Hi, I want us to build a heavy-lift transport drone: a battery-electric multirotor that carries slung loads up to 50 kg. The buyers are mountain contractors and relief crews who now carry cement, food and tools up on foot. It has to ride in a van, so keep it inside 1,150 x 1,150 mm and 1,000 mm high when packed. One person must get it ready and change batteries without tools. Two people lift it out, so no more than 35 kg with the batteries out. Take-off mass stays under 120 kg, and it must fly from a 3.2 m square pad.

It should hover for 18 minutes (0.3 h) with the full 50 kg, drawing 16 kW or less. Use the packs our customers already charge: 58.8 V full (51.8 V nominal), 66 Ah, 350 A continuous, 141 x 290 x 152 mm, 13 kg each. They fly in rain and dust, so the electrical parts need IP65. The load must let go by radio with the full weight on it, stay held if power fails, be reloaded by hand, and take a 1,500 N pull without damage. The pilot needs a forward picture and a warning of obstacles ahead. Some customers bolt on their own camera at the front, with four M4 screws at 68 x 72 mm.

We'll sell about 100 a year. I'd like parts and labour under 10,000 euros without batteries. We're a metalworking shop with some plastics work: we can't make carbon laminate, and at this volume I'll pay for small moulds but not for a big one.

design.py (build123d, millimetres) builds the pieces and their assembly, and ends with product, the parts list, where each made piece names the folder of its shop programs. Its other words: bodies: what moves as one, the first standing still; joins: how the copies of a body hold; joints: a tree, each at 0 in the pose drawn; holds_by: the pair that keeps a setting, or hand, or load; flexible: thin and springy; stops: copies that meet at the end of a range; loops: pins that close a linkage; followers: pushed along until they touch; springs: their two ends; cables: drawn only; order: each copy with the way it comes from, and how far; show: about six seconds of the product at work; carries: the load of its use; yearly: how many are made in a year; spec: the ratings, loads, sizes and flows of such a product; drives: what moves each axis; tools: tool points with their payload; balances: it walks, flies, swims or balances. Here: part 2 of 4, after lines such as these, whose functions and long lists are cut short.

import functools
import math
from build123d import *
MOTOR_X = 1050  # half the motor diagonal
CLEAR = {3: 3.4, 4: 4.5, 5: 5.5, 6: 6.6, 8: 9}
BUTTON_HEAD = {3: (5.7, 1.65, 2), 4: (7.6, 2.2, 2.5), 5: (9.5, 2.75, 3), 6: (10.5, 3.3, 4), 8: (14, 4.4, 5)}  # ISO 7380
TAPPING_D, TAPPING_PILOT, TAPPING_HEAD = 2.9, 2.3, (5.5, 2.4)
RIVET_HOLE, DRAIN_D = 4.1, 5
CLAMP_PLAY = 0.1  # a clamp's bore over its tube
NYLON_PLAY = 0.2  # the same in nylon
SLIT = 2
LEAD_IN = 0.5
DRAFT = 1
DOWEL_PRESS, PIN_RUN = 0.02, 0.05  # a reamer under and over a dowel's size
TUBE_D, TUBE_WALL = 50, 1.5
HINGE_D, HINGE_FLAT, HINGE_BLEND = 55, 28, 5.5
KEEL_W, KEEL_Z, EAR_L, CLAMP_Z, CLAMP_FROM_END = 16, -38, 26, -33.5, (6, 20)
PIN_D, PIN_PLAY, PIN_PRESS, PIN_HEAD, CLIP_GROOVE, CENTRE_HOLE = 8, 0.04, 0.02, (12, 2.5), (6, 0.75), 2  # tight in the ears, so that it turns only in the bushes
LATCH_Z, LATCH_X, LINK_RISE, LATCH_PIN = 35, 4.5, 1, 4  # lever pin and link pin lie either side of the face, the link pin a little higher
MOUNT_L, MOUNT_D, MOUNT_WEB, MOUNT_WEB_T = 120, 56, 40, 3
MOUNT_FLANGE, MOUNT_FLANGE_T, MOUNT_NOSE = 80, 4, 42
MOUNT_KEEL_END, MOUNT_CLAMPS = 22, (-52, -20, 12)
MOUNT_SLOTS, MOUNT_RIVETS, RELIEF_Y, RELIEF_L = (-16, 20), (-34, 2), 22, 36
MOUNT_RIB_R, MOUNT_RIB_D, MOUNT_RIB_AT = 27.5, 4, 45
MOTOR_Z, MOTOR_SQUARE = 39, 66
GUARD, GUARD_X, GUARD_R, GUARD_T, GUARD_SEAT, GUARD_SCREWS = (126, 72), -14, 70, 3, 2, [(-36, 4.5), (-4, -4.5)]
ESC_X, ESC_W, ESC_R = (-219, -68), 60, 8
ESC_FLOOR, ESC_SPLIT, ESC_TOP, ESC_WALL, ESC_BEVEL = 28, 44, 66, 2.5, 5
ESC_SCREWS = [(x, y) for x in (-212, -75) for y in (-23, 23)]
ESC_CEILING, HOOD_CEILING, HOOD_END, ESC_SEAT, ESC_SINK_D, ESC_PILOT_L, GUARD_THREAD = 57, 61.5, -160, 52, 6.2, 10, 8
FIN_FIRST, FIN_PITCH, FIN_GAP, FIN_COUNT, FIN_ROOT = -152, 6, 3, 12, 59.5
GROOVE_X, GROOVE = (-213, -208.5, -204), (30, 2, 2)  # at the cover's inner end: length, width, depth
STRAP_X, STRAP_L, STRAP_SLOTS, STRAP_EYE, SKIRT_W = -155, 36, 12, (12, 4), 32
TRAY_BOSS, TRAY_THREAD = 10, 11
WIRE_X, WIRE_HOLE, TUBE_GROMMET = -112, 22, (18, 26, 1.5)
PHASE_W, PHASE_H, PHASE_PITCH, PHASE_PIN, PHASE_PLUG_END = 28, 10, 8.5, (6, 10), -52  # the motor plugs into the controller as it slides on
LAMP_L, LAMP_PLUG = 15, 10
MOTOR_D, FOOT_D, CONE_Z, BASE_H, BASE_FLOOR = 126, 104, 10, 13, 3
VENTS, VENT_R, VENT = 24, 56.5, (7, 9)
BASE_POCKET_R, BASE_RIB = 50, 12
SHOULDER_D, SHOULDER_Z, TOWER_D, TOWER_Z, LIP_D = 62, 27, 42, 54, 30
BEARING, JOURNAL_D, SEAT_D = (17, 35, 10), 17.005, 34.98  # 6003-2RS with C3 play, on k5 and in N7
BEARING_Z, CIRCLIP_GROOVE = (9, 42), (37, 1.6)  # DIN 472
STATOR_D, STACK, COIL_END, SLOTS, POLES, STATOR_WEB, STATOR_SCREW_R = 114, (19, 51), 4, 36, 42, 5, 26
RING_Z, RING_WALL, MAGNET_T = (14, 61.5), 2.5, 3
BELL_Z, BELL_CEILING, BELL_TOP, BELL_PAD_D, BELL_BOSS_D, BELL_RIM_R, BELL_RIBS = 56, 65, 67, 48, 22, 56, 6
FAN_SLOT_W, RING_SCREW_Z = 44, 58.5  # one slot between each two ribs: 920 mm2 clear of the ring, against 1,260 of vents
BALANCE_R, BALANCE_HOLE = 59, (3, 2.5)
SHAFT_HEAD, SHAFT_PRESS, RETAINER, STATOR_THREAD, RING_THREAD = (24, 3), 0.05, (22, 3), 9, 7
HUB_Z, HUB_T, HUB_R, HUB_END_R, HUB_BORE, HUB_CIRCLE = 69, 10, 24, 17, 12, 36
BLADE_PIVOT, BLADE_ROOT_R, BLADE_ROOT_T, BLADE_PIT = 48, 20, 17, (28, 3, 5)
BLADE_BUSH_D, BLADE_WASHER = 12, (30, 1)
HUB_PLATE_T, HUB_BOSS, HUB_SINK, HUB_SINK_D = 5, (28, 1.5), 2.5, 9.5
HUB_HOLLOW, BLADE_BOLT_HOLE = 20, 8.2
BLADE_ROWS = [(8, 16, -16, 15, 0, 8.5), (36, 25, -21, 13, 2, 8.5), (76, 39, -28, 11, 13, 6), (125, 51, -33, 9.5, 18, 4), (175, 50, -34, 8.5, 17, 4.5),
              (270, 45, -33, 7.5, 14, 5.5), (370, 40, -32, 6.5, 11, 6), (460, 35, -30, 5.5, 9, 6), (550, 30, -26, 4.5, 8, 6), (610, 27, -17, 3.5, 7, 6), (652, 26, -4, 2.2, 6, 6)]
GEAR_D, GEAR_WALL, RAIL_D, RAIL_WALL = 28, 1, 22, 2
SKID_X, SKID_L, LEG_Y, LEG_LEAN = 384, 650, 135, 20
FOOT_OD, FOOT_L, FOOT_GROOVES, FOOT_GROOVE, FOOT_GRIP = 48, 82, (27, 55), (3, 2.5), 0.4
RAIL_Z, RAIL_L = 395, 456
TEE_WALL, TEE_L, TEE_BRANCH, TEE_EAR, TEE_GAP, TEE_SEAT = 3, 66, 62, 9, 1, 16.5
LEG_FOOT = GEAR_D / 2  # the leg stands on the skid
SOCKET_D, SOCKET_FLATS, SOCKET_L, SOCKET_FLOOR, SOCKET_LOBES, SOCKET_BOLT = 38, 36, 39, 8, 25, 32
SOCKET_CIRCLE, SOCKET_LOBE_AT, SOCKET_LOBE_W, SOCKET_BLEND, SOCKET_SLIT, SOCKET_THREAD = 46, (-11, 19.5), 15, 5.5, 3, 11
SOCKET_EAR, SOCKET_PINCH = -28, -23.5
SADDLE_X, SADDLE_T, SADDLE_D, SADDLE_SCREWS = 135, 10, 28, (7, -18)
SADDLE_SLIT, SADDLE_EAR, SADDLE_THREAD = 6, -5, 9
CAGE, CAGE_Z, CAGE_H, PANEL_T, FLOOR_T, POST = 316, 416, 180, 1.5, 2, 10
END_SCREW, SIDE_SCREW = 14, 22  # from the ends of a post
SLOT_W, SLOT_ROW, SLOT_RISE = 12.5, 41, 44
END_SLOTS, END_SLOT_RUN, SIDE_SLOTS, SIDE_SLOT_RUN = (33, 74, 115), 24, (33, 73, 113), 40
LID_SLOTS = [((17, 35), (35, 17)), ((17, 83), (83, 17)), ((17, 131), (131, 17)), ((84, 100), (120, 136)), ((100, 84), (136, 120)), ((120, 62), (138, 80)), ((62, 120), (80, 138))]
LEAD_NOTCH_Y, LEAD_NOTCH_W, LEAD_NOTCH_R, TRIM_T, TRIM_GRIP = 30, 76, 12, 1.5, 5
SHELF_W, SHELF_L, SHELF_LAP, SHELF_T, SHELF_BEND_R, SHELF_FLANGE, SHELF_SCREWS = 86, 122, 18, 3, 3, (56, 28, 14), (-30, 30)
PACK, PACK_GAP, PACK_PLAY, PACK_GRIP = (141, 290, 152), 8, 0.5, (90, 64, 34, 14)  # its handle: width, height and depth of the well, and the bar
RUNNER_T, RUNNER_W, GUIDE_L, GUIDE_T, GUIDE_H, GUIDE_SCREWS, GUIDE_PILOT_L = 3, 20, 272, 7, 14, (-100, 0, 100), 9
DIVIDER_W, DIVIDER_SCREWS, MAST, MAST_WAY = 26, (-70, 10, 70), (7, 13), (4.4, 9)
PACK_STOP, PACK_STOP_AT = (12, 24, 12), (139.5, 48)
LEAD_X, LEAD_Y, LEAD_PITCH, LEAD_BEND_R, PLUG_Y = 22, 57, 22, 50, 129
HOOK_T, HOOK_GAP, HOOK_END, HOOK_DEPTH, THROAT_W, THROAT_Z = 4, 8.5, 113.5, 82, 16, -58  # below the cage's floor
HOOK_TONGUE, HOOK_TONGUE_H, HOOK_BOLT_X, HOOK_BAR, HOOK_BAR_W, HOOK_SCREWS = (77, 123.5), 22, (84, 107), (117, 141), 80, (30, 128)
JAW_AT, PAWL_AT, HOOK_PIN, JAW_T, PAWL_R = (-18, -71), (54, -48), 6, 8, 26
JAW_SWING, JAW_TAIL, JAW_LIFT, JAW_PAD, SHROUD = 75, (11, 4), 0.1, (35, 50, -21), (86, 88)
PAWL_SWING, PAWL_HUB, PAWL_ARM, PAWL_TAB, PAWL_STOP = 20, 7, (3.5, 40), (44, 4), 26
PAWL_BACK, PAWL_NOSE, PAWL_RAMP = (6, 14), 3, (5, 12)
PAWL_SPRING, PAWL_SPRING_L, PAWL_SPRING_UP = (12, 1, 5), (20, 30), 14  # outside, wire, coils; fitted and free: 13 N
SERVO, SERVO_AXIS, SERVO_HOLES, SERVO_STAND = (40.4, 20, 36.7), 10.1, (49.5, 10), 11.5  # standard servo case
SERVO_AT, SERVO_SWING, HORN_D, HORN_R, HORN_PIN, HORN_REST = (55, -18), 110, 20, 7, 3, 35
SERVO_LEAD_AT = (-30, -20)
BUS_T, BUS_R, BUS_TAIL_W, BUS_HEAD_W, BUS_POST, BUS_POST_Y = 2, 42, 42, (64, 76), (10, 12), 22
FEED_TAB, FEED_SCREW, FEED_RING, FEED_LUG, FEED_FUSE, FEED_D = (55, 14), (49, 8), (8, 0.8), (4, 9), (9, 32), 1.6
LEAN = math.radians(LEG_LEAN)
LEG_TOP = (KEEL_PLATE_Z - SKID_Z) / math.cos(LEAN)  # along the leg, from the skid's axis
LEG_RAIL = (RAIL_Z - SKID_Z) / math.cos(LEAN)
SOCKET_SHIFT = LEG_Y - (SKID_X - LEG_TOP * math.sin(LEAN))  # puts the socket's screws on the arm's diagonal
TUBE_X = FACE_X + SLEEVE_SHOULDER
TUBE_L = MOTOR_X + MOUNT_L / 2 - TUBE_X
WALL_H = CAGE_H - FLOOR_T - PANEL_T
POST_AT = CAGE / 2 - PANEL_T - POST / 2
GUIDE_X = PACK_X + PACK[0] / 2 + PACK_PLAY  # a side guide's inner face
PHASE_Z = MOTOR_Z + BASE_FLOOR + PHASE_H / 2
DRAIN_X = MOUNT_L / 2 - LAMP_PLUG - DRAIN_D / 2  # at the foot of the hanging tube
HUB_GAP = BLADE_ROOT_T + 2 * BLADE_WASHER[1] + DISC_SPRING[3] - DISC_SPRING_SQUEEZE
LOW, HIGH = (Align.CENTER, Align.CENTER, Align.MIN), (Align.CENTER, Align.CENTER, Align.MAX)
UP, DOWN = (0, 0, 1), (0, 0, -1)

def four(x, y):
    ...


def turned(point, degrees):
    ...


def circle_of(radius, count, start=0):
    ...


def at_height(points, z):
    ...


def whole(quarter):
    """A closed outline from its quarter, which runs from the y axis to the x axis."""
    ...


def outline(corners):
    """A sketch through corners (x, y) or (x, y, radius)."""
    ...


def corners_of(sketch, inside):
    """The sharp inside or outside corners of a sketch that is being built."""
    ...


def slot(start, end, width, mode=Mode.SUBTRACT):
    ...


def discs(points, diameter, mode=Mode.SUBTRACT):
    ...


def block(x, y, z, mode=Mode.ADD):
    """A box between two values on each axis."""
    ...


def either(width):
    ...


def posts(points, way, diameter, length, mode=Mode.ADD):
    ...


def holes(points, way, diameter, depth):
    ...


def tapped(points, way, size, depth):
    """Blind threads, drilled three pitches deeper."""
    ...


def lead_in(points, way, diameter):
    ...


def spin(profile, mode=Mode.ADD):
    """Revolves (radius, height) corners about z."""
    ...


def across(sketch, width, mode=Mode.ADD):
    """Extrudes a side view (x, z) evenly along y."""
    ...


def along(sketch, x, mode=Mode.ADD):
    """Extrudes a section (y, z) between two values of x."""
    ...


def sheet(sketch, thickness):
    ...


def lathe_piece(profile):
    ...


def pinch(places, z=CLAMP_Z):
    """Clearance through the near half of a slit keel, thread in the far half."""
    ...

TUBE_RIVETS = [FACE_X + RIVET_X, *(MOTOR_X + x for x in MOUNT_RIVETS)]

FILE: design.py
def make_arm_tube():
    with BuildPart() as tube:
        posts([(0, 0, 0)], (1, 0, 0), TUBE_D, TUBE_L)
        holes([(0, 0, 0)], (1, 0, 0), TUBE_D - 2 * TUBE_WALL, TUBE_L)
        holes([(x - TUBE_X, TUBE_D, 0) for x in TUBE_RIVETS], (0, -1, 0), RIVET_HOLE, 2 * TUBE_D)
        holes([(MOTOR_X + DRAIN_X - TUBE_X, 0, 0)], DOWN, DRAIN_D, TUBE_D)
        holes([(MOTOR_X + WIRE_X - TUBE_X, 0, 0)], UP, WIRE_HOLE, TUBE_D)
    return tube.part


# ================================================================ motor mount and controller
FLANGE_Z = MOTOR_Z - MOUNT_FLANGE_T
MOTOR_SCREWS = four(MOTOR_SQUARE / 2, MOTOR_SQUARE / 2)


def mount_section():
    """The extrusion: clamp ring, keel, two webs and the motor's flange."""
    with BuildSketch() as section:
        with Locations((0, FLANGE_Z)):
            Rectangle(MOUNT_FLANGE, MOUNT_FLANGE_T, align=(Align.CENTER, Align.MIN))
            Rectangle(MOUNT_WEB, FLANGE_Z, align=(Align.CENTER, Align.MAX))
            Rectangle(MOUNT_WEB - 2 * MOUNT_WEB_T, FLANGE_Z, align=(Align.CENTER, Align.MAX), mode=Mode.SUBTRACT)
        Circle(MOUNT_D / 2)
        discs([turned((0, -MOUNT_RIB_R), angle) for angle in (-MOUNT_RIB_AT, MOUNT_RIB_AT)], MOUNT_RIB_D, Mode.ADD)
        Rectangle(KEEL_W, -KEEL_Z, align=(Align.CENTER, Align.MAX))
        fillet(corners_of(section, inside=True), 2)
        Circle((TUBE_D + CLAMP_PLAY) / 2, mode=Mode.SUBTRACT)
    return section.sketch


def make_motor_mount():
    end = MOUNT_L / 2
    with BuildPart() as mount:
        along(mount_section(), (-end, end))
        with BuildSketch(Plane.XY.offset(MOTOR_Z)):
            Rectangle(2 * MOUNT_L, 2 * MOUNT_FLANGE)
            add(outline(whole([(MOUNT_NOSE, MOUNT_FLANGE / 2 + 1), (end + 1, MOUNT_WEB / 2 + 2)])), mode=Mode.SUBTRACT)
            discs(MOTOR_SCREWS, CLEAR[5], Mode.ADD)
        extrude(amount=-MOUNT_FLANGE_T, mode=Mode.SUBTRACT)
        keel_cut = -MOUNT_D / 2 - 0.5
        across(outline([(MOUNT_KEEL_END, 2 * KEEL_Z), (MOUNT_KEEL_END, keel_cut, HINGE_BLEND), (MOUNT_L, keel_cut), (MOUNT_L, 2 * KEEL_Z)]), MOUNT_D, Mode.SUBTRACT)
        block((-end, end), either(SLIT), (KEEL_Z, 0), Mode.SUBTRACT)
        reliefs(MOUNT_SLOTS)
        pinch(MOUNT_CLAMPS)
        holes([(x, MOUNT_D, 0) for x in MOUNT_RIVETS], (0, -1, 0), RIVET_HOLE, 2 * MOUNT_D)
        holes([(DRAIN_X, 0, 0)], DOWN, DRAIN_D, MOUNT_D)
        lead_in([(-end, 0, 0)], (1, 0, 0), TUBE_D + CLAMP_PLAY)
        tapped(at_height(GUARD_SCREWS, KEEL_Z), UP, 3, GUARD_THREAD)
    return mount.part


def make_motor_guard():
    """A curved, slotted skid plate under the mount's keel."""
    long, wide = GUARD
    with BuildPart() as guard:
        with BuildSketch(Plane.YZ):
            with Locations((0, GUARD_R - GUARD_T)):
                Circle(GUARD_R)
                Circle(GUARD_R - GUARD_T, mode=Mode.SUBTRACT)
            with Locations((0, 1)):
                Rectangle(KEEL_W + 0.4, 2, mode=Mode.SUBTRACT)
        extrude(amount=long, both=True)
        with BuildSketch():
            with Locations((GUARD_X, 0)):
                RectangleRounded(long, wide, 32)
                with Locations((-long / 2 + 16, 0), (long / 2 - 16, 0)):
                    SlotOverall(wide / 2, 15, rotation=90, mode=Mode.SUBTRACT)
                with Locations(*four(16, wide / 2 - 16)):
                    SlotOverall(26, 15, mode=Mode.SUBTRACT)
            discs(GUARD_SCREWS, CLEAR[3])
        extrude(amount=wide / 2, both=True, mode=Mode.INTERSECT)
        holes(at_height(GUARD_SCREWS, -GUARD_SEAT), DOWN, 6.5, GUARD_T)
    return guard.part


def esc_plan(inset=0):
    with BuildSketch() as plan:
        with Locations((sum(ESC_X) / 2, 0)):
            RectangleRounded(ESC_X[1] - ESC_X[0] - 2 * inset, ESC_W - 2 * inset, ESC_R - inset)
    return plan.sketch


def esc_room():
    with BuildSketch() as room:
        add(esc_plan(ESC_WALL + 1))
        with Locations(*[(x + math.copysign(4, x - WIRE_X), y + math.copysign(4, y)) for x, y in ESC_SCREWS]):
            RectangleRounded(17, 17, 4, mode=Mode.SUBTRACT)
        fillet(corners_of(room, inside=False), 3.1)
    return room.sketch


def esc_hood():
    with BuildSketch() as hood:
        with Locations((HOOD_END, 0)):
            RectangleRounded(42, 46, 4, align=(Align.MAX, Align.CENTER))
    return hood.sketch


STRAP_SCREWS = [STRAP_X - 12, STRAP_X + 12]
TRAY_SCREWS = [(STRAP_X - 10, -16), (STRAP_X + 10, 16)]


def clamp_section():
    with BuildSketch() as section:
        Circle(HINGE_D / 2)
        Rectangle(MOUNT_WEB, ESC_FLOOR, align=(Align.CENTER, Align.MIN))
        Rectangle(KEEL_W, -KEEL_Z, align=(Align.CENTER, Align.MAX))
        fillet(corners_of(section, inside=True), 2)
        Circle((TUBE_D + CLAMP_PLAY) / 2, mode=Mode.SUBTRACT)
    return section.sketch


def reliefs(places):
    """Slots in both flanks of a clamp, so that its bands draw in separately."""
    with BuildSketch() as slots:
        with Locations(*[(x, 0) for x in places]):
            SlotCenterToCenter(RELIEF_L, SLIT, rotation=90)
    for side in (1, -1):
        extrude(Plane.XZ.offset(side * RELIEF_Y) * slots.sketch, side * 10, mode=Mode.SUBTRACT)


def make_esc_clamp():
    ends = (STRAP_X - STRAP_L / 2, STRAP_X + STRAP_L / 2)
    with BuildPart() as clamp:
        along(clamp_section(), ends)
        block(ends, either(SLIT), (KEEL_Z, 0), Mode.SUBTRACT)
        reliefs([STRAP_X + x for x in either(STRAP_SLOTS)])
        for side in (1, -1):
            holes([(STRAP_X + x, side * HINGE_D / 2, STRAP_EYE[0]) for x in either(STRAP_SLOTS)], (0, -side, 0), STRAP_EYE[1], 10)
        lead_in([(ends[0], 0, 0)], (1, 0, 0), TUBE_D + CLAMP_PLAY)
        pinch(STRAP_SCREWS)
        holes(at_height(TRAY_SCREWS, ESC_FLOOR), DOWN, 3, TRAY_THREAD)
    return clamp.part


def drafted(sketch, z, height, mode=Mode.ADD, draft=DRAFT):
    """Rises or hangs from the level z, and narrows as it goes."""
    plane = Plane.XY.offset(z)
    extrude(plane * sketch, height, taper=draft, mode=mode)


def phase_way():
    with BuildPart() as way:
        block((ESC_X[1] - 6, ESC_X[1]), either(PHASE_W), (PHASE_Z - PHASE_H / 2, PHASE_Z + PHASE_H / 2))
    return way.part


def tray_room():
    with BuildSketch() as plan:
        add(esc_plan(ESC_WALL))
        discs(ESC_SCREWS, TRAY_BOSS)
        fillet(corners_of(plan, inside=False), 1.2)
    with BuildPart() as room:
        drafted(plan.sketch, ESC_SPLIT, ESC_FLOOR + ESC_WALL - ESC_SPLIT)
    return room.part


def make_esc_tray():
    """Two skirts rest on the tube, one of them round the wires' hole; two cheeks shield the phase leads."""
    skirts = ((ESC_X[0] + 16, STRAP_X - STRAP_L / 2 - 0.5), (STRAP_X + STRAP_L / 2 + 0.5, ESC_X[1] - 2))
    with BuildSketch() as cheeks:
        with Locations(*[(-MOUNT_L / 2 - 0.5, y) for y in either(MOUNT_WEB)]):
            RectangleRounded(9, 3, 1, align=(Align.MAX, Align.CENTER))
    with BuildPart() as tray:
        for start, end in skirts:
            for inset, mode, draft in ((0, Mode.ADD, DRAFT), (ESC_WALL, Mode.SUBTRACT, -DRAFT)):
                with BuildSketch(mode=Mode.PRIVATE) as skirt:
                    with Locations(((start + end) / 2, 0)):
                        RectangleRounded(end - start - 2 * inset, SKIRT_W - 2 * inset, 4 - inset)
                drafted(skirt.sketch, ESC_FLOOR, -10, mode, draft)
        holes([(ESC_X[0], 0, 0)], (1, 0, 0), TUBE_D + NYLON_PLAY, -ESC_X[0])
        drafted(esc_plan(), ESC_SPLIT, ESC_FLOOR - ESC_SPLIT)
        drafted(cheeks.sketch, ESC_SPLIT, ESC_FLOOR - ESC_SPLIT)
        add(tray_room(), mode=Mode.SUBTRACT)
        add(phase_way(), mode=Mode.SUBTRACT)
        holes(at_height([(WIRE_X, 0)], ESC_FLOOR), UP, WIRE_HOLE + 2, ESC_WALL)
        holes(at_height(TRAY_SCREWS, ESC_FLOOR), UP, CLEAR[3], ESC_WALL)
        holes(at_height(ESC_SCREWS, ESC_SPLIT), DOWN, TAPPING_PILOT, ESC_PILOT_L)
        with Locations(*at_height(ESC_SCREWS, ESC_FLOOR)):
            Cone(3.3, 3.2, ESC_SPLIT - ESC_PILOT_L - ESC_WALL - ESC_FLOOR, align=LOW, mode=Mode.SUBTRACT)
    return tray.part


def make_esc_cover():
    with BuildPart() as cover:
        extrude(Pos(0, 0, ESC_SPLIT) * esc_plan(), ESC_TOP - ESC_SPLIT)
        chamfer(cover.edges().group_by(Axis.Z)[-1], ESC_BEVEL)
        extrude(Pos(0, 0, ESC_SPLIT) * esc_room(), ESC_CEILING - ESC_SPLIT, mode=Mode.SUBTRACT)
        extrude(Pos(0, 0, ESC_CEILING) * esc_hood(), HOOD_CEILING - ESC_CEILING, mode=Mode.SUBTRACT)
        add(phase_way(), mode=Mode.SUBTRACT)
        with Locations(*[(FIN_FIRST + k * FIN_PITCH, 0, FIN_ROOT) for k in range(FIN_COUNT)]):
            Box(FIN_GAP, 2 * ESC_W, 10, align=LOW, mode=Mode.SUBTRACT)
        with BuildSketch(Plane.XY.offset(ESC_TOP)):
            with Locations(*[(x, 0) for x in GROOVE_X]):
                SlotCenterToCenter(*GROOVE[:2], rotation=90)
        extrude(amount=-GROOVE[2], mode=Mode.SUBTRACT)
        holes(at_height(ESC_SCREWS, ESC_SPLIT), UP, CLEAR[3], ESC_TOP)
        holes(at_height(ESC_SCREWS, ESC_SEAT), UP, ESC_SINK_D, ESC_TOP)
    return cover.part


ESC_POLE_Y, ESC_SIGNAL_X, ESC_PHASE_X = 4.2, 6.5, -90
PHASE_POLES = (-PHASE_PITCH, 0, PHASE_PITCH)


def make_esc_board():
    with BuildPart() as board:
        block((-202, -86), either(46), (51, 52.6))
        block((HOOD_END + 4, -90), either(42), (52.6, ESC_CEILING))  # transistors, against the fins' floor
        posts([(-199, y, 56.5) for y in (-16, -8, 0, 8, 16)], (1, 0, 0), 7.9, 34)  # capacitors
        posts([(WIRE_X, y, ESC_SPLIT) for y in (-ESC_POLE_Y, ESC_POLE_Y)], UP, 7, 8)
        posts([(WIRE_X + x, 0, ESC_SPLIT) for x in (-ESC_SIGNAL_X, ESC_SIGNAL_X)], UP, 5, 8)
        block((ESC_PHASE_X, ESC_X[1]), either(PHASE_W - 0.6), [PHASE_Z + z for z in either(PHASE_H - 0.6)])  # phase socket
        holes([(ESC_X[1], y, PHASE_Z) for y in PHASE_POLES], (-1, 0, 0), PHASE_PIN[0], PHASE_PIN[1] + 1)
        lead_in([(ESC_X[1], y, PHASE_Z) for y in PHASE_POLES], (-1, 0, 0), PHASE_PIN[0])
    return board.part


def make_phase_plug():
    """It lies on the floor of the motor base's notch."""
    with BuildPart() as plug:
        block((ESC_X[1], PHASE_PLUG_END), either(PHASE_W - 0.2), (PHASE_Z - PHASE_H / 2, PHASE_Z + PHASE_H / 2 - 0.3))
        posts([(ESC_X[1], y, PHASE_Z) for y in PHASE_POLES], (-1, 0, 0), *PHASE_PIN)
        chamfer(plug.edges().group_by(Axis.X)[0], 1)
    return plug.part


def make_lamp():
    with BuildPart() as lamp:
        plug = TUBE_D / 2 - TUBE_WALL - CLAMP_PLAY
        spin([(0, -LAMP_PLUG), (plug - 1, -LAMP_PLUG), (plug, 1 - LAMP_PLUG), (plug, 0), (TUBE_D / 2, 0), (TUBE_D / 2, LAMP_L, 12), (0, LAMP_L)])
    return lamp.part


# ================================================================ motor
def base_profile():
    seat_r, groove = SEAT_D / 2, BEARING_Z[0] - CIRCLIP_GROOVE[1]
    lip = BEARING_Z[1] + BEARING[2]
    return [(seat_r + LEAD_IN, 0), (FOOT_D / 2, 0), (MOTOR_D / 2, CONE_Z), (MOTOR_D / 2, BASE_H), (SHOULDER_D / 2, BASE_H), (SHOULDER_D / 2, SHOULDER_Z), (TOWER_D / 2, SHOULDER_Z),
            (TOWER_D / 2, TOWER_Z - LEAD_IN), (TOWER_D / 2 - LEAD_IN, TOWER_Z), (LIP_D / 2, TOWER_Z), (LIP_D / 2, lip), (seat_r, lip), (seat_r, BEARING_Z[0]), (CIRCLIP_GROOVE[0] / 2, BEARING_Z[0]),
            (CIRCLIP_GROOVE[0] / 2, groove), (seat_r, groove), (seat_r, LEAD_IN)]


STATOR_SCREWS = circle_of(STATOR_SCREW_R, 4, 45)
VENT_ANGLES = [angle for angle in (360 * (k + 0.5) / VENTS for k in range(VENTS)) if abs(angle - 180) > 360 / VENTS]  # none at the phase leads


def base_pockets():
    with BuildSketch() as pockets:
        Circle(BASE_POCKET_R)
        Circle(TOWER_D / 2 + 0.5, mode=Mode.SUBTRACT)
        with PolarLocations(0, 2, 45, 180):
            Rectangle(MOTOR_D, BASE_RIB, mode=Mode.SUBTRACT)
        fillet(pockets.vertices().filter_by(lambda corner: abs(corner.Y) > 1), 4.5)
    return pockets.sketch


def make_motor_base():
    with BuildPart() as base:
        spin(base_profile())
        extrude(Pos(0, 0, BASE_FLOOR) * base_pockets(), SHOULDER_Z, mode=Mode.SUBTRACT)
        block((-MOTOR_D, 6 - BASE_POCKET_R), either(PHASE_W), (BASE_FLOOR, BASE_H), Mode.SUBTRACT)
        with BuildSketch():
            with Locations(*[Rot(0, 0, angle) * Pos(VENT_R, 0) for angle in VENT_ANGLES]):
                RectangleRounded(*VENT, 2.6)
            discs(MOTOR_SCREWS, 5, Mode.ADD)
        extrude(amount=BASE_H, mode=Mode.SUBTRACT)
        tapped(at_height(STATOR_SCREWS, SHOULDER_Z), DOWN, 4, STATOR_THREAD)
    return base.part


STATOR_LEAD_X = -42


def make_stator():
    low, high = STACK
    with BuildPart() as stator:
        with BuildSketch(Plane.XY.offset(low)):
            Circle(40)
            Circle(34, mode=Mode.SUBTRACT)
            with PolarLocations(39, SLOTS):
                Rectangle(STATOR_D / 2 - 40, 4, align=(Align.MIN, Align.CENTER))
            with PolarLocations(STATOR_D / 2 - 1, SLOTS):
                Rectangle(1.7, 8)
        extrude(amount=high - low)
        with BuildSketch(Plane.YZ.offset(41), mode=Mode.PRIVATE) as turns:
            with Locations((0, (low + high) / 2)):
                SlotOverall(high - low + 2 * COIL_END, 6.8, rotation=90)
        coil = extrude(turns.sketch, 13.5, mode=Mode.PRIVATE)
        with PolarLocations(0, SLOTS):
            add(coil)
        with BuildSketch(Plane.XY.offset(SHOULDER_Z)):
            Circle(35)
            Circle((TOWER_D + CLAMP_PLAY) / 2, mode=Mode.SUBTRACT)
            discs(STATOR_SCREWS, CLEAR[4])
            with PolarLocations(28, 4):
                SlotOverall(20, 7, rotation=90, mode=Mode.SUBTRACT)
        extrude(amount=STATOR_WEB)
        block((STATOR_LEAD_X, STATOR_LEAD_X + 5), either(PHASE_W - 4), (BASE_FLOOR + 0.5, low + 1))  # phase terminals
    return stator.part


RING_SCREW_ANGLES = range(0, 360, 360 // BELL_RIBS)


def ring_screw_seats():
    return [((*turned((MOTOR_D / 2, 0), angle), RING_SCREW_Z), (*turned((-1, 0), angle), 0)) for angle in RING_SCREW_ANGLES]


def make_magnet_ring():
    inside = MOTOR_D / 2 - RING_WALL
    with BuildPart() as ring:
        spin([(inside, RING_Z[0]), (MOTOR_D / 2, RING_Z[0]), (MOTOR_D / 2, RING_Z[1]), (inside, RING_Z[1])])
        with BuildSketch(Plane.XY.offset(STACK[0])):
            with PolarLocations(inside - MAGNET_T, POLES):
                Rectangle(MAGNET_T + 0.5, 7, align=(Align.MIN, Align.CENTER))
        extrude(amount=STACK[1] - STACK[0])
        for point, way in ring_screw_seats():
            holes([point], way, CLEAR[3], RING_WALL + 1)
    return ring.part


def bell_profile():
    bore, spigot, foot = BEARING[0] / 2, MOTOR_D / 2 - RING_WALL - 0.02, BEARING_Z[1] + BEARING[2]
    return [(bore, foot), (BELL_BOSS_D / 2, foot), (BELL_BOSS_D / 2, BELL_Z), (spigot - LEAD_IN, BELL_Z), (spigot, BELL_Z + LEAD_IN), (spigot, RING_Z[1]), (MOTOR_D / 2, RING_Z[1]),
            (MOTOR_D / 2, BELL_TOP - 1), (MOTOR_D / 2 - 1, BELL_TOP), (BELL_PAD_D / 2, BELL_TOP), (BELL_PAD_D / 2, HUB_Z), (bore + LEAD_IN, HUB_Z), (bore, HUB_Z - LEAD_IN)]


HUB_SCREWS = circle_of(HUB_CIRCLE / 2, 4, 45)


def bell_pockets():
    with BuildSketch() as pockets:
        Circle(BELL_RIM_R)
        Circle(BELL_PAD_D / 2, mode=Mode.SUBTRACT)
        with PolarLocations(0, BELL_RIBS // 2, 0, 180):
            Rectangle(MOTOR_D, 4, mode=Mode.SUBTRACT)
        fillet(pockets.vertices(), 4.5)
        with PolarLocations(MOTOR_D / 2, BELL_RIBS, 180 / BELL_RIBS):
            Rectangle(2 * (MOTOR_D / 2 - BELL_RIM_R + 6), FAN_SLOT_W)
    return pockets.sketch


def make_motor_bell():
    """Closed on top; its ribs and the slots in its rim pump the cooling air."""
    with BuildPart() as bell:
        spin(bell_profile())
        extrude(Pos(0, 0, BELL_Z) * bell_pockets(), BELL_CEILING - BELL_Z, mode=Mode.SUBTRACT)
        holes(at_height(HUB_SCREWS, HUB_Z), DOWN, 5, HUB_Z - BELL_Z)
        holes(at_height(circle_of(BALANCE_R, BELL_RIBS), BELL_TOP), DOWN, *BALANCE_HOLE)
        for point, way in ring_screw_seats():
            tapped([point], way, 3, RING_THREAD)
    return bell.part


SHAFT_THREAD, SHAFT_SHORT = 12, 0.3  # the retainer clamps both inner rings and their spacer against the bell


def shaft_profile():
    journal, press, head, foot = JOURNAL_D / 2, (BEARING[0] + SHAFT_PRESS) / 2, (SHAFT_HEAD[0] - PIN_PLAY) / 2, BEARING_Z[0] + SHAFT_SHORT
    step, top = BEARING_Z[1] + BEARING[2] + 1, HUB_Z + SHAFT_HEAD[1]
    return [(0, foot), (journal - LEAD_IN, foot), (journal, foot + LEAD_IN), (journal, step), (press, step + 1), (press, HUB_Z), (head, HUB_Z), (head, top - LEAD_IN), (head - LEAD_IN, top), (0, top)]


def make_motor_shaft():
    with BuildPart() as shaft:
        spin(shaft_profile())
        tapped([(0, 0, BEARING_Z[0] + SHAFT_SHORT)], UP, 6, SHAFT_THREAD)
    return shaft.part


def ring_profile(bore, outside, length):
    return [(bore / 2, 0), (outside / 2, 0), (outside / 2, length), (bore / 2, length)]


RETAINER_PROFILE = ring_profile(CLEAR[6], *RETAINER)
BEARING_SPACER_PROFILE = ring_profile(BEARING[0] + CLAMP_PLAY, BELL_BOSS_D, BEARING_Z[1] - BEARING_Z[0] - BEARING[2])
BLADE_BUSH_PROFILE = ring_profile(BLADE_BOLT_HOLE, BLADE_BUSH_D - 0.05, HUB_GAP)
BUS_POST_PROFILE = ring_profile(CLEAR[4], *BUS_POST)


def make_retainer():
    return lathe_piece(RETAINER_PROFILE)


def make_bearing_spacer():
    return lathe_piece(BEARING_SPACER_PROFILE)


# ================================================================ propeller
BLADE_BOLTS = [(0, BLADE_PIVOT), (0, -BLADE_PIVOT)]


def hub_plan():
    lean = math.degrees(math.asin((HUB_R - HUB_END_R) / BLADE_PIVOT))
    waist, tip = turned((HUB_R, 0), lean), turned((HUB_END_R, 0), lean)
    with BuildSketch() as plan:
        add(outline(whole([(tip[0], BLADE_PIVOT + tip[1]), waist])))
        Circle(HUB_R)
        discs(BLADE_BOLTS, 2 * HUB_END_R, Mode.ADD)
    return plan.sketch


def make_hub():
    with BuildPart() as hub:
        extrude(hub_plan(), HUB_T)
        posts([(0, 0, HUB_T)], UP, 2 * HUB_R - 1, HUB_GAP)
        holes([(0, 0, 0)], UP, SHAFT_HEAD[0], SHAFT_HEAD[1] + 0.5)  # centres on the shaft's head
        lead_in([(0, 0, 0)], UP, SHAFT_HEAD[0])
        holes([(0, 0, 0)], UP, HUB_HOLLOW, HUB_T + HUB_GAP)
        holes(at_height(HUB_SCREWS, 0), UP, CLEAR[5], HUB_T + HUB_GAP)
        holes(at_height(BLADE_BOLTS, 0), UP, 8, HUB_T)
    return hub.part


def make_hub_plate():
    with BuildPart() as plate:
        extrude(hub_plan(), HUB_PLATE_T)
        posts(at_height(BLADE_BOLTS, HUB_PLATE_T), UP, *HUB_BOSS)
        holes([(0, 0, 0)], UP, HUB_BORE, HUB_PLATE_T)
        holes(at_height(HUB_SCREWS, 0), UP, CLEAR[5], HUB_PLATE_T)
        holes(at_height(HUB_SCREWS, HUB_PLATE_T), DOWN, HUB_SINK_D, HUB_SINK)
        holes(at_height(BLADE_BOLTS, 0), UP, BLADE_BOLT_HOLE, HUB_PLATE_T + HUB_BOSS[1])
    return plate.part


def make_blade_bush():
    return lathe_piece(BLADE_BUSH_PROFILE)


def aerofoil(span, lead, trail, thickness, pitch, height):
    """A cambered section of the anticlockwise blade, blunt at the root."""
    blunt = max(0, 1 - span / 100)
    rise = (lead - trail) * math.tan(math.radians(pitch))

    def point(t, side):
        half = blunt * math.sqrt(t * (1 - t)) + (1 - blunt) * 1.3 * math.sqrt(t) * (1 - t)
        camber = (1 - blunt) * 0.12 * (lead - trail) * t * (1 - t)
        return span, lead + (trail - lead) * t, height + rise * (0.5 - t) + camber + side * (thickness * half + 0.3 * t)

    stations = (0.03, 0.12, 0.3, 0.55, 0.8, 0.95, 1)
    points = [point(t, 1) for t in reversed(stations)] + [point(0, 0)] + [point(t, -1) for t in stations]
    return Face(Wire([Edge.make_spline([Vector(p) for p in points], parameters=list(range(len(points)))), Edge.make_line(points[-1], points[0])]))


@functools.cache
def make_blade_ccw():
    with BuildPart() as blade:
        loft([aerofoil(*row) for row in BLADE_ROWS])
        Cylinder(BLADE_ROOT_R, BLADE_ROOT_T, align=LOW)
        holes([(0, 0, 0)], UP, BLADE_BUSH_D, BLADE_ROOT_T)
        holes([(BLADE_PIT[0], 0, BLADE_ROOT_T)], DOWN, *BLADE_PIT[1:])
    return blade.part


def make_blade_cw():
    with BuildPart() as blade:
        add(mirror(make_blade_ccw(), Plane.XZ, mode=Mode.PRIVATE))
    return blade.part


# ================================================================ landing gear
def gear_tube(diameter, wall, length, cross_holes):
    with BuildPart() as tube:
        spin(ring_profile(diameter - 2 * wall, diameter, length))
        for z, hole in cross_holes:
            holes([(0, diameter, z)], (0, -1, 0), hole, 2 * diameter)
    return tube.part


TEE_PIN, RAIL_PIN, RAIL_SEAT = 22, 42, 13.5  # cross bolts through leg and rail, from the middle of a tee
LEG_L = LEG_TOP - SOCKET_FLOOR - LEG_FOOT
LEG_HOLES = [(LEG_TOP - SOCKET_BOLT - LEG_FOOT, CLEAR[5]), (LEG_RAIL + TEE_PIN - LEG_FOOT, CLEAR[4])]
RAIL_HOLES = [(RAIL_L / 2 + side * (SKID_X - LEG_RAIL * math.sin(LEAN) - RAIL_PIN), CLEAR[4]) for side in (-1, 1)]
SKID_HOLES = [(SKID_L / 2 + y, CLEAR[4]) for y in (-LEG_Y, LEG_Y)]


def make_leg():
    return gear_tube(GEAR_D, GEAR_WALL, LEG_L, LEG_HOLES)


def make_skid():
    return gear_tube(GEAR_D, GEAR_WALL, SKID_L, SKID_HOLES)


def make_rail():
    return gear_tube(RAIL_D, RAIL_WALL, RAIL_L, RAIL_HOLES)


def socket_face():
    """The face under the bottom plate, in the socket's frame: z runs up the leg."""
    return Rot(0, LEG_LEAN, 0)


def socket_ear(margin=0):
    half = KEEL_W / 2 + margin
    return outline([(0, -half), (SOCKET_EAR - margin, -half, 2), (SOCKET_EAR - margin, half, 2), (0, half)])


def socket_lobes():
    with BuildSketch() as lobes:
        Circle(SOCKET_D / 2)
        add(socket_ear(0.2))
        for x in SOCKET_LOBE_AT:
            for side in (1, -1):
                slot((0, 0), (x, side * SOCKET_CIRCLE / math.sqrt(8)), SOCKET_LOBE_W, Mode.ADD)
        offset(amount=SOCKET_BLEND)
        offset(amount=-SOCKET_BLEND)
    return lobes.sketch


def socket_collar():
    with BuildSketch() as collar:
        Circle(SOCKET_D / 2 - 0.2)
        Rectangle(SOCKET_D, SOCKET_FLATS, mode=Mode.INTERSECT)
        add(socket_ear())
        fillet(corners_of(collar, inside=True), 3.1)
    return collar.sketch


def make_leg_socket():
    with BuildPart() as socket:
        extrude(Pos(0, 0, -SOCKET_LOBES) * socket_lobes(), 2 * SOCKET_LOBES)
        with BuildSketch(Plane.XY.offset(-SOCKET_LOBES)):
            add(socket_collar())
            Rectangle(2 * SOCKET_D, SOCKET_SLIT, mode=Mode.SUBTRACT)
        extrude(amount=SOCKET_LOBES - SOCKET_L)
        split(bisect_by=Plane(socket_face()), keep=Keep.BOTTOM)
        holes([(0, 0, -SOCKET_L)], UP, GEAR_D + CLAMP_PLAY, SOCKET_L - SOCKET_FLOOR)
        lead_in([(0, 0, -SOCKET_L)], UP, GEAR_D + CLAMP_PLAY)
        holes([(0, SOCKET_D, -SOCKET_BOLT)], (0, -1, 0), CLEAR[5], 2 * SOCKET_D)
        pinch([SOCKET_PINCH], -SOCKET_BOLT)
        with Locations(socket_face() * Pos(SOCKET_SHIFT, 0)):
            tapped(at_height(circle_of(SOCKET_CIRCLE / 2, 4, 45), 0), DOWN, 5, SOCKET_THREAD)
    return socket.part


def tee_half(run, branch, fin, ends, screws, bolts):
    """A half shell on the +y side of two tubes, each (direction, diameter); fin and ends are side views; bolts are (x, z, height of the seat)."""
    shell = tee_tubes(run, branch, TEE_WALL)
    with BuildPart() as half:
        add(shell)
        extrude(Plane.XZ.offset(-TEE_GAP / 2) * outline(fin), (TEE_GAP - TEE_EAR) / 2, taper=2 * DRAFT)
        extrude(Plane.XZ.offset(-TEE_GAP / 2) * outline(ends), -GEAR_D, taper=DRAFT, mode=Mode.INTERSECT)
        add(tee_tubes(run, branch, CLAMP_PLAY / 2), mode=Mode.SUBTRACT)
        on_fin = half.edges().filter_by(GeomType.LINE).filter_by_position(Axis.Y, TEE_EAR / 2 - 0.01, TEE_EAR / 2 + 0.01)
        fillet([edge for edge in on_fin if shell.distance_to(edge.center()) < 0.01], 1)
        holes([(x, 0, z) for x, z in screws], (0, 1, 0), CLEAR[3], TEE_EAR)
        holes([(x, 0, z) for x, z, _ in bolts], (0, 1, 0), CLEAR[4], GEAR_D)
        holes([(x, y, z) for x, z, y in bolts], (0, 1, 0), 9, TEE_WALL)
    return half.part


def tee_tubes(run, branch, over):
    """The run passes through the origin and the branch starts there."""
    with BuildPart() as tubes:
        posts([tuple(-2 * TEE_BRANCH * v for v in run[0])], run[0], run[1] + 2 * over, 4 * TEE_BRANCH)
        posts([(0, 0, 0)], branch[0], branch[1] + 2 * over, 2 * TEE_BRANCH)
    return tubes.part


SKID_TEE = ((1, 0, 0), GEAR_D + 0.1), (UP, GEAR_D)
SKID_TEE_SCREWS = [(side * x, z) for side in (1, -1) for x, z in ((23, 23), (20.5, TEE_BRANCH - 6))]


def make_skid_tee_half():
    """The skid lies along x and the leg stands on z."""
    fin = [(29, 5), (29, 27, 5), (20, 40, 8), (25, 53, 3), (25, TEE_BRANCH - 1, 4)]
    ends = [(-TEE_L / 2, -GEAR_D), (TEE_L / 2, -GEAR_D), (TEE_L / 2, TEE_BRANCH), (-TEE_L / 2, TEE_BRANCH)]
    return tee_half(*SKID_TEE, fin + [(-x, *rest) for x, *rest in reversed(fin)], ends, SKID_TEE_SCREWS, [(0, 0, TEE_SEAT)])


RAIL_TEE = ((-math.sin(LEAN), 0, math.cos(LEAN)), GEAR_D), ((-1, 0, 0), RAIL_D)
RAIL_TEE_SCREWS = [(-31, 19), (-TEE_BRANCH + 6, 18), (-17, -19), (-TEE_BRANCH + 6, -18)]

def make_rail_tee_half():
    """The rail leaves along -x; the leg leans through the origin."""
    fin = [(-10, 26), (-34, 27, 5), (-44, 17, 5), (-53, 23, 3), (1 - TEE_BRANCH, 23, 4), (1 - TEE_BRANCH, -23, 4), (-52, -23, 3), (-38, -16, 8), (-19, -25, 5), (7, -22)]
    top, foot = ([turned((x, z), LEG_LEAN) for x in (GEAR_D, -GEAR_D)] for z in (TEE_L / 2, -TEE_L / 2))
    ends = [*top, (-TEE_BRANCH, GEAR_D), (-TEE_BRANCH, -GEAR_D), *reversed(foot)]
    return tee_half(*RAIL_TEE, fin, ends, RAIL_TEE_SCREWS, [(*turned((0, TEE_PIN), LEG_LEAN), TEE_SEAT), (-RAIL_PIN, 0, RAIL_SEAT)])


def make_rail_tee_cap():
    with BuildPart() as cap:
        add(mirror(make_rail_tee_half(), Plane.XZ, mode=Mode.PRIVATE))
    return cap.part


def make_foot():
    bore, outside, (wide, deep) = (GEAR_D - FOOT_GRIP) / 2, FOOT_OD / 2, FOOT_GROOVE
    grooves = [corner for z in FOOT_GROOVES for corner in ((outside, z - wide / 2, 0.8), (outside - deep, z - wide / 3), (outside - deep, z + wide / 3), (outside, z + wide / 2, 0.8))]
    return lathe_piece([(bore, 0), (outside, 0, 3), *grooves, (outside, FOOT_L, 3), (bore, FOOT_L)])


SADDLE_TOP = CAGE_Z - RAIL_Z


def saddle_plan():
    with BuildSketch() as side:
        Circle(SADDLE_D / 2)
        add(outline([(13, 0), (13, SADDLE_TOP), (-23, SADDLE_TOP), (-23, SADDLE_EAR, 2), (0, SADDLE_EAR)]))
        fillet(corners_of(side, inside=True), 3.1)
    return side.sketch


def make_saddle():
    """Clamps the cage's floor to a rail; the longer screw closes its slit. x points away from the cage's middle."""
    with BuildPart() as saddle:
        with BuildSketch():
            add(saddle_plan())
            Circle((RAIL_D + CLAMP_PLAY) / 2, mode=Mode.SUBTRACT)
            with Locations((-8, SADDLE_SLIT)):
                Rectangle(20, SLIT, align=(Align.MAX, Align.CENTER), mode=Mode.SUBTRACT)
        extrude(amount=SADDLE_T / 2, both=True)
        tapped([(SADDLE_SCREWS[0], SADDLE_TOP, 0)], (0, -1, 0), 4, SADDLE_THREAD)
        holes([(SADDLE_SCREWS[1], SADDLE_TOP, 0)], (0, -1, 0), CLEAR[4], SADDLE_TOP - SADDLE_SLIT)
        holes([(SADDLE_SCREWS[1], SADDLE_SLIT, 0)], (0, -1, 0), 4, SADDLE_SLIT - SADDLE_EAR)
    return saddle.part


# ================================================================ cage
def chevrons(places, run):
    """Two rows of slanted slots, mirrored both ways; a positive run makes a cross, a negative one a diamond."""
    for x in places:
        for sx, sy in four(1, 1):
            slot((sx * (x - run / 2), sy * (SLOT_ROW - SLOT_RISE / 2)), (sx * (x + run / 2), sy * (SLOT_ROW + SLOT_RISE / 2)), SLOT_W)


def make_end_panel():
    """The front wall, and the door at the back."""
    with BuildSketch() as panel:
        RectangleRounded(CAGE - 2 * PANEL_T - 0.4, WALL_H - 0.4, 1.5)
        chevrons(END_SLOTS, END_SLOT_RUN)
        for side in (1, -1):
            add(outline([(0, side * 38, 3), (17, side * 73, 3), (-17, side * 73, 3)]), mode=Mode.SUBTRACT)
        discs(four(POST_AT, WALL_H / 2 - END_SCREW), CLEAR[3])
    return sheet(panel.sketch, PANEL_T)


def make_side_panel():
    """x points to the tail, where a lobe guides the door."""
    end, top = CAGE / 2, WALL_H / 2 - 0.2
    tabs = [corner for z in (44, -32) for corner in ((-end, z + 18), (-end - 3, z + 16), (-end - 3, z - 16), (-end, z - 18))]
    with BuildSketch() as panel:
        add(outline([(-end, -top, 1.5), (end, -top, 1.5), (end, -26, 6), (end + 22, -6, 8), (end, 14, 6), (end, top, 1.5), (-end, top, 1.5), *tabs]))
        chevrons(SIDE_SLOTS, -SIDE_SLOT_RUN)
        discs(four(POST_AT, WALL_H / 2 - SIDE_SCREW), CLEAR[3])
        discs([(end + 8, -6)], 6)
    return sheet(panel.sketch, PANEL_T)


def lead_notch(over=0):
    """Open to the door, so that the packs slide in with their leads."""
    half, front, radius = LEAD_NOTCH_W / 2 + over, LEAD_NOTCH_Y - over, LEAD_NOTCH_R + over
    return outline([(-half, CAGE), (-half, front, radius), (half, front, radius), (half, CAGE)])


def mast_slot():
    with Locations((0, SERVO_LEAD_AT[0])):
        Rectangle(MAST[0] + 2 * NYLON_PLAY, MAST[1] + 2 * NYLON_PLAY, mode=Mode.SUBTRACT)


def make_cage_lid():
    beside_notch = LEAD_NOTCH_W / 2 + TRIM_GRIP + SLOT_W - 3.5
    with BuildSketch() as lid:
        RectangleRounded(CAGE, CAGE, 3)
        for start, end in LID_SLOTS:
            for sx, sy in four(1, 1):
                shift = max(0, beside_notch - start[0]) if sy > 0 else 0
                if start[0] + shift < end[0]:
                    slot((sx * (start[0] + shift), sy * (start[1] - shift)), (sx * end[0], sy * end[1]), SLOT_W - 1.5)
        add(lead_notch(), mode=Mode.SUBTRACT)
        mast_slot()
        discs(four(POST_AT, POST_AT) + [(x, SHELF_LAP / 2 - CAGE / 2) for x in SHELF_SCREWS], CLEAR[3])
    return sheet(lid.sketch, PANEL_T)


def make_edge_trim():
    """As it sits on the lid, round the notch."""
    with BuildPart() as trim:
        extrude(Pos(0, 0, -TRIM_T) * lead_notch(TRIM_GRIP), PANEL_T + 2 * TRIM_T, dir=UP)
        extrude(lead_notch(TRIM_GRIP + 1), PANEL_T, dir=UP, mode=Mode.SUBTRACT)
        extrude(lead_notch(), PANEL_T, dir=UP)
        extrude(Pos(0, 0, -TRIM_T) * lead_notch(-TRIM_T), PANEL_T + 2 * TRIM_T, dir=UP, mode=Mode.SUBTRACT)
        block(either(CAGE), (CAGE / 2 - PANEL_T - 0.5, 2 * CAGE), either(POST), Mode.SUBTRACT)
    return trim.part


def guide_screws():
    return [(side * (GUIDE_X + GUIDE_T / 2), y) for side in (-1, 1) for y in GUIDE_SCREWS] + [(0, y) for y in DIVIDER_SCREWS]


def make_cage_floor():
    with BuildSketch() as floor:
        RectangleRounded(CAGE, CAGE, 3)
        for x in (32, 56, 80, 104):
            for sx, sy in four(1, 1):
                slot((sx * x, sy * 16), (sx * (x + 14), sy * 108), SLOT_W - 1.5)
        discs(four(POST_AT, POST_AT) + guide_screws(), CLEAR[3])
        discs([point for y in SADDLE_SCREWS for point in four(SADDLE_X, LEG_Y + y)] + four(*HOOK_SCREWS), CLEAR[4])
        mast_slot()
    return sheet(floor.sketch, FLOOR_T)


POST_THREAD = 8


def make_cage_post():
    with BuildPart() as post:
        Box(POST, POST, WALL_H)
        for side in (1, -1):
            tapped([(0, 0, side * WALL_H / 2)], (0, 0, -side), 3, POST_THREAD)
            holes([(0, POST, side * (WALL_H / 2 - END_SCREW))], (0, -1, 0), 3, 2 * POST)
            holes([(POST, 0, side * (WALL_H / 2 - SIDE_SCREW))], (-1, 0, 0), 3, 2 * POST)
    return post.part


def shelf_plan():
    """The flat top of the camera shelf; its origin is the cage's upper front edge."""
    with BuildSketch() as plan:
        add(outline([(-SHELF_W / 2, SHELF_LAP, 3), (-SHELF_W / 2, -SHELF_L, 4), (SHELF_W / 2, -SHELF_L, 4), (SHELF_W / 2, SHELF_LAP, 3)]))
        discs([(x, SHELF_LAP / 2) for x in SHELF_SCREWS], CLEAR[3])
        with Locations((0, 44 - SHELF_L)):
            Circle(10, mode=Mode.SUBTRACT)
            with PolarLocations(29, 4, 45):
                SlotOverall(24, 8, mode=Mode.SUBTRACT)
            with PolarLocations(28, 4):
                SlotOverall(24, 9, rotation=90, mode=Mode.SUBTRACT)
            discs(four(34, 36), CLEAR[4])  # clear of the bends
    return plan.sketch


def shelf_flange():
    """A bent-down brace, as (y, depth below the bend)."""
    long, deep, shallow = SHELF_FLANGE
    return [(0, 0), (0, deep, 3), (-long / 2, deep, 3), (-long, shallow, 3), (-long, 0)]


def make_camera_shelf():
    edge, radius = SHELF_W / 2, SHELF_BEND_R
    with BuildPart() as shelf:
        with BuildSketch(Plane.XZ):
            with Locations((edge, -radius)):
                Circle(radius + SHELF_T)
                Circle(radius, mode=Mode.SUBTRACT)
                Rectangle(10, 10, align=Align.MIN, mode=Mode.INTERSECT)
        extrude(amount=SHELF_FLANGE[0])
        along(outline([(y, -radius - depth, *rest) for y, depth, *rest in shelf_flange()]), (edge + radius, edge + radius + SHELF_T))
        mirror(about=Plane.YZ)
        extrude(shelf_plan(), SHELF_T, dir=UP)
    return shelf.part


def runner():
    """Side view of the strip that a pack slides on, ramped at both ends. It is higher than the floor's screw heads."""
    end = GUIDE_L / 2
    return outline([(-end, 0), (end, 0), (end, 1), (end - 6, RUNNER_T), (6 - end, RUNNER_T), (-end, 1)])


def make_pack_guide():
    """Its origin lies on the floor, under the face that guides the pack's outer side."""
    end = GUIDE_L / 2
    with BuildPart() as guide:
        along(runner(), (-RUNNER_W, GUIDE_T))
        extrude(outline([(2, -end), (GUIDE_T, -end), (GUIDE_T, end), (2, end), (0, end - 8), (0, 8 - end)]), GUIDE_H, dir=UP)
        holes([(SADDLE_X - GUIDE_X, y, 0) for y in either(2 * (LEG_Y + SADDLE_SCREWS[1]))], UP, BUTTON_HEAD[4][0] + 1.4, RUNNER_T)
        holes([(GUIDE_T / 2, y, 0) for y in GUIDE_SCREWS], UP, TAPPING_PILOT, GUIDE_PILOT_L)
    return guide.part


def make_pack_divider():
    """It parts the packs, and its flange holds them down. Its mast is keyed into floor and lid, and shields the servo's lead."""
    end, mast_y, roof = GUIDE_L / 2, SERVO_LEAD_AT[0], RUNNER_T + PACK[2] + PACK_PLAY
    with BuildSketch() as frame:
        Rectangle(GUIDE_L, roof, align=(Align.CENTER, Align.MIN))
        for front, back in ((POST - end, mast_y - MAST[1] / 2), (mast_y + MAST[1] / 2, end - POST)):
            add(outline([(front, GUIDE_H, POST), (back, GUIDE_H, POST), (back, roof - POST, POST), (front, roof - POST, POST)]), mode=Mode.SUBTRACT)
    with BuildPart() as divider:
        along(frame.sketch, either(MAST[0]))
        chamfer(divider.edges().filter_by(Axis.Z).group_by(Axis.Y)[-1], 2)
        along(runner(), either(DIVIDER_W))
        along(outline([(-end, roof), (end - 6, roof), (end, roof + RUNNER_T - 1), (end, roof + RUNNER_T), (-end, roof + RUNNER_T)]), either(DIVIDER_W))
        block(either(MAST[0]), [mast_y + y for y in either(MAST[1])], (-FLOOR_T, WALL_H + PANEL_T))
        with BuildSketch(Plane.XY.offset(-FLOOR_T)):
            with Locations((0, mast_y)):
                SlotOverall(MAST_WAY[1], MAST_WAY[0], rotation=90)
        extrude(amount=CAGE_H, mode=Mode.SUBTRACT)
        holes([(0, y, 0) for y in DIVIDER_SCREWS], UP, TAPPING_PILOT, GUIDE_PILOT_L)
    return divider.part


def make_pack_stop():
    """Eight of them, beside the posts, squeeze the packs between front wall and door."""
    with BuildSketch() as stop:
        RectangleRounded(*PACK_STOP[:2], 2)
    return sheet(stop.sketch, PACK_STOP[2])


def make_pack():
    wide, high, deep, bar = PACK_GRIP
    with BuildPart() as pack:
        Box(*PACK, align=LOW)
        fillet(pack.edges(), 3)
        with BuildSketch(Plane((0, PACK[1] / 2, PACK[2] / 2), x_dir=(1, 0, 0), z_dir=(0, -1, 0))):
            RectangleRounded(wide, high, 8)
        extrude(amount=deep, mode=Mode.SUBTRACT)
        posts([(-wide / 2, (PACK[1] - bar) / 2 - 1, PACK[2] / 2)], (1, 0, 0), bar, wide)
    return pack.part


# ================================================================ cargo hook: x runs to the tail, y up from the cage's underside
def jaw_stops():
    """The pins that the jaw's tail meets, shut and open."""
    reach, half = JAW_TAIL[0], JAW_TAIL[1] + LATCH_PIN / 2
    return [(JAW_AT[0] + x, JAW_AT[1] + y) for x, y in ((-reach, -half - JAW_LIFT), turned((-reach, half), -JAW_SWING))]


def pawl_stops():
    """The pins that the pawl's tab meets, shut and open."""
    half = PAWL_TAB[1] + LATCH_PIN / 2
    return [(PAWL_AT[0] + x, PAWL_AT[1] + y) for x, y in ((PAWL_STOP, -half), turned((PAWL_STOP, half), PAWL_SWING))]


HOOK_BOLTS = [(side * x, -HOOK_TONGUE_H / 2) for side in (-1, 1) for x in HOOK_BOLT_X]
HOOK_BAR_H = SADDLE_TOP - RAIL_D / 2
SERVO_MIDDLE = SERVO_AT[0] + SERVO_AXIS - SERVO[0] / 2
SERVO_SCREWS = [(SERVO_MIDDLE + x, SERVO_AT[1] + y) for x, y in four(SERVO_HOLES[0] / 2, SERVO_HOLES[1] / 2)]
PAWL_SPRING_AT = (PAWL_AT[0] - PAWL_HUB - PAWL_SPRING_L[0], PAWL_AT[1] + PAWL_SPRING_UP)  # its seat, at the end of a window in each cheek


def hook_cheek_plan():
    shroud_x, shroud_deep = SHROUD  # shields the pawl from the sling
    window = math.sqrt(PAWL_SPRING[0]**2 - HOOK_GAP**2) + 0.3
    with BuildSketch() as cheek:
        add(outline([(-HOOK_END, 0, 1), (-HOOK_END, -24, 6), (-42, -HOOK_DEPTH, 10), (38, -HOOK_DEPTH, 6), (46, -shroud_deep, 6), (shroud_x, -shroud_deep, 10), (shroud_x, -28, 4),
                     (HOOK_END, -28, 6), (HOOK_END, 0, 1)]))
        slot((0, THROAT_Z), (0, -2 * HOOK_DEPTH), THROAT_W)
        slot((-66, -34), (-52, -42), 22)
        discs([SERVO_LEAD_AT], 12)
        discs([SERVO_AT], HORN_D + 2)
        discs(HOOK_BOLTS, CLEAR[5])
        with Locations(PAWL_SPRING_AT):
            Rectangle(PAWL_SPRING_L[0] + 0.5, round(window, 1), align=(Align.MIN, Align.CENTER), mode=Mode.SUBTRACT)
    return cheek.sketch


def hook_dowels():
    """Their places, and the size of their holes."""
    return ([JAW_AT, PAWL_AT], HOOK_PIN - DOWEL_PRESS), (jaw_stops() + pawl_stops(), LATCH_PIN - DOWEL_PRESS)


def make_hook_cheek():
    with BuildPart() as cheek:
        extrude(hook_cheek_plan(), HOOK_T, dir=UP)
        for points, diameter in hook_dowels():
            holes(at_height(points, 0), UP, diameter, HOOK_T)
            lead_in(at_height(points, 0), UP, diameter)
            lead_in(at_height(points, HOOK_T), DOWN, diameter)
        holes(at_height(SERVO_SCREWS, 0), UP, 3, HOOK_T)
    return cheek.part


def hook_block_plan():
    """Seen from below: the tongue between the cheeks, and the bar across its end."""
    (near, far), tongue, bar = HOOK_BAR, HOOK_GAP / 2, HOOK_BAR_W / 2
    half = [(HOOK_TONGUE[0], tongue), (near, tongue, 3.1), (near, bar, 4), (far, bar, 4)]
    return outline(half + [(x, -y, *rest) for x, y, *rest in reversed(half)])


def make_hook_block():
    """Its bar lies along a rail, which takes the load and, over 80 mm, a sling's sideways pull. Its origin is the middle of the cage's underside."""
    with BuildPart() as spacer:
        extrude(hook_block_plan(), HOOK_BAR_H, dir=DOWN)
        block(HOOK_TONGUE, either(HOOK_GAP), (0, -HOOK_TONGUE_H))
        holes([(x, HOOK_GAP, -HOOK_TONGUE_H / 2) for x in HOOK_BOLT_X], (0, -1, 0), CLEAR[5], 2 * HOOK_GAP)
        holes([(HOOK_SCREWS[1], y, 0) for y in either(2 * HOOK_SCREWS[0])], DOWN, 4, HOOK_BAR_H)
    return spacer.part


def make_hook_jaw():
    """Its tip bears a quarter of the load and is rounded about the pawl's pin, so only friction resists the release. A thumb shuts it by the pad, which stands 10 below the cheeks."""
    pawl, (tail, tail_half), (pad_from, pad_to, pad_y) = (PAWL_AT[0] - JAW_AT[0], PAWL_AT[1] - JAW_AT[1]), JAW_TAIL, JAW_PAD
    tip = pawl[0] + PAWL_NOSE
    with BuildPart() as jaw:
        with BuildSketch() as side:
            add(outline([(tip, 7, 3), (0, 7), (0, -7), (pad_from - 6, -7, 6), (pad_from, pad_y, 3), (pad_to, pad_y, 3), (pad_to + 4, -7, 4), (tip - 15, -7, 3), (tip - 9, -2.4, 3.1), (tip, -2.4)]))
            with BuildSketch(mode=Mode.ADD):
                discs([pawl], 2 * PAWL_R, Mode.ADD)
                with Locations((tip, -2)):
                    Rectangle(9.5, 6, align=(Align.MAX, Align.CENTER), mode=Mode.INTERSECT)
            Circle(7)
            slot((-tail, 0), (0, 0), 2 * tail_half, Mode.ADD)
            fillet([corner for corner in corners_of(side, inside=True) if corner.X < 0], 2.1)
        extrude(amount=JAW_T / 2, both=True)
        holes([(0, 0, JAW_T)], DOWN, HOOK_PIN + PIN_RUN, 2 * JAW_T)
    return jaw.part


def make_hook_pawl():
    """The jaw's tip cams its ramp aside, and the spring snaps its nose under the tip. The servo only pushes its arm; a finger lifts its tab."""
    (arm, high), (tab, tab_half), (inner, outer), (ramp_x, ramp_deep) = PAWL_ARM, PAWL_TAB, PAWL_BACK, PAWL_RAMP
    hook = [(inner, -12, 2.1), (inner, 1 - PAWL_R), (-PAWL_NOSE, 1 - PAWL_R), (-PAWL_NOSE, -PAWL_R - 1.5, 1), (ramp_x, -PAWL_R - ramp_deep, 2), (outer, -PAWL_R - ramp_deep, 6), (outer, -tab_half, 3)]
    with BuildPart() as pawl:
        with BuildSketch() as side:
            add(outline([(-PAWL_HUB, -PAWL_HUB, 6), *hook, (tab, -tab_half, 3), (tab, tab_half, 3), (arm, tab_half, 8), (arm, high, 2), (-arm, high, 2), (-PAWL_HUB, PAWL_SPRING_UP + 12, 6)]))
            with BuildSketch(mode=Mode.SUBTRACT):
                Circle(PAWL_R)
                with Locations((inner, -PAWL_R)):
                    Rectangle(20, 8, align=(Align.MAX, Align.CENTER), mode=Mode.INTERSECT)
            fillet(side.vertices().sort_by_distance((inner, -PAWL_R, 0))[0], 2.1)
        extrude(amount=JAW_T / 2, both=True)
        holes([(0, 0, JAW_T)], DOWN, HOOK_PIN + PIN_RUN, 2 * JAW_T)
    return pawl.part


def make_pawl_spring():
    outside, wire, _ = PAWL_SPRING
    return lathe_piece(ring_profile(outside - 2 * wire, outside, PAWL_SPRING_L[0]))


def make_servo_bracket():
    with BuildSketch() as plan:
        with Locations((SERVO_MIDDLE, SERVO_AT[1] + 2)):
            RectangleRounded(SERVO_HOLES[0] + 9, SERVO[1] + 4, 2)
        with Locations((SERVO_MIDDLE, SERVO_AT[1] - 2)):
            Rectangle(SERVO[0] + 0.6, SERVO[1] + 4.6, mode=Mode.SUBTRACT)
        discs(SERVO_SCREWS, CLEAR[3])
    return sheet(plan.sketch, SERVO_STAND)


SERVO_EAR, SERVO_UP, HORN_Z = 2.5, 10, (14, 17.5)
HORN_HOLE = turned((HORN_R, 0), -HORN_REST)


def make_servo_case():
    middle = SERVO_AXIS - SERVO[0] / 2
    with BuildPart() as case:
        block((SERVO_AXIS - SERVO[0], SERVO_AXIS), either(SERVO[1]), (SERVO_UP - SERVO[2], SERVO_UP))
        fillet(case.edges().filter_by(Axis.Z), 1)
        with BuildSketch():
            with Locations((middle, 0)):
                RectangleRounded(54.5, SERVO[1], 1.6)
                discs(four(SERVO_HOLES[0] / 2, SERVO_HOLES[1] / 2), 4.4)
        extrude(amount=SERVO_EAR)
        posts([(0, 0, SERVO_UP)], UP, 13, 1.6)
        holes([(0, 0, SERVO_UP - 4)], UP, 6, 6)
    return case.part


def make_servo_output():
    with BuildPart() as output:
        posts([(0, 0, SERVO_UP - 4)], UP, 5.9, HORN_Z[0] - SERVO_UP + 4)
        with BuildSketch(Plane.XY.offset(HORN_Z[0])):
            Circle(HORN_D / 2)
            discs([HORN_HOLE], HORN_PIN)
        extrude(amount=HORN_Z[1] - HORN_Z[0])
    return output.part


# ================================================================ electrics
def pole_points(pole):
    """Where the two pack sockets' minus (0) or plus (1) pins stand."""
    return [(x, PLUG_Y + (pole - 0.5) * LEAD_PITCH) for x in (-LEAD_X, LEAD_X)]


def feed_points(pole):
    """Where the avionics' two feeds are screwed to the minus (0) or plus (1) plate."""
    return [(x, (2 * pole - 1) * FEED_SCREW[1]) for x in either(2 * FEED_SCREW[0])]
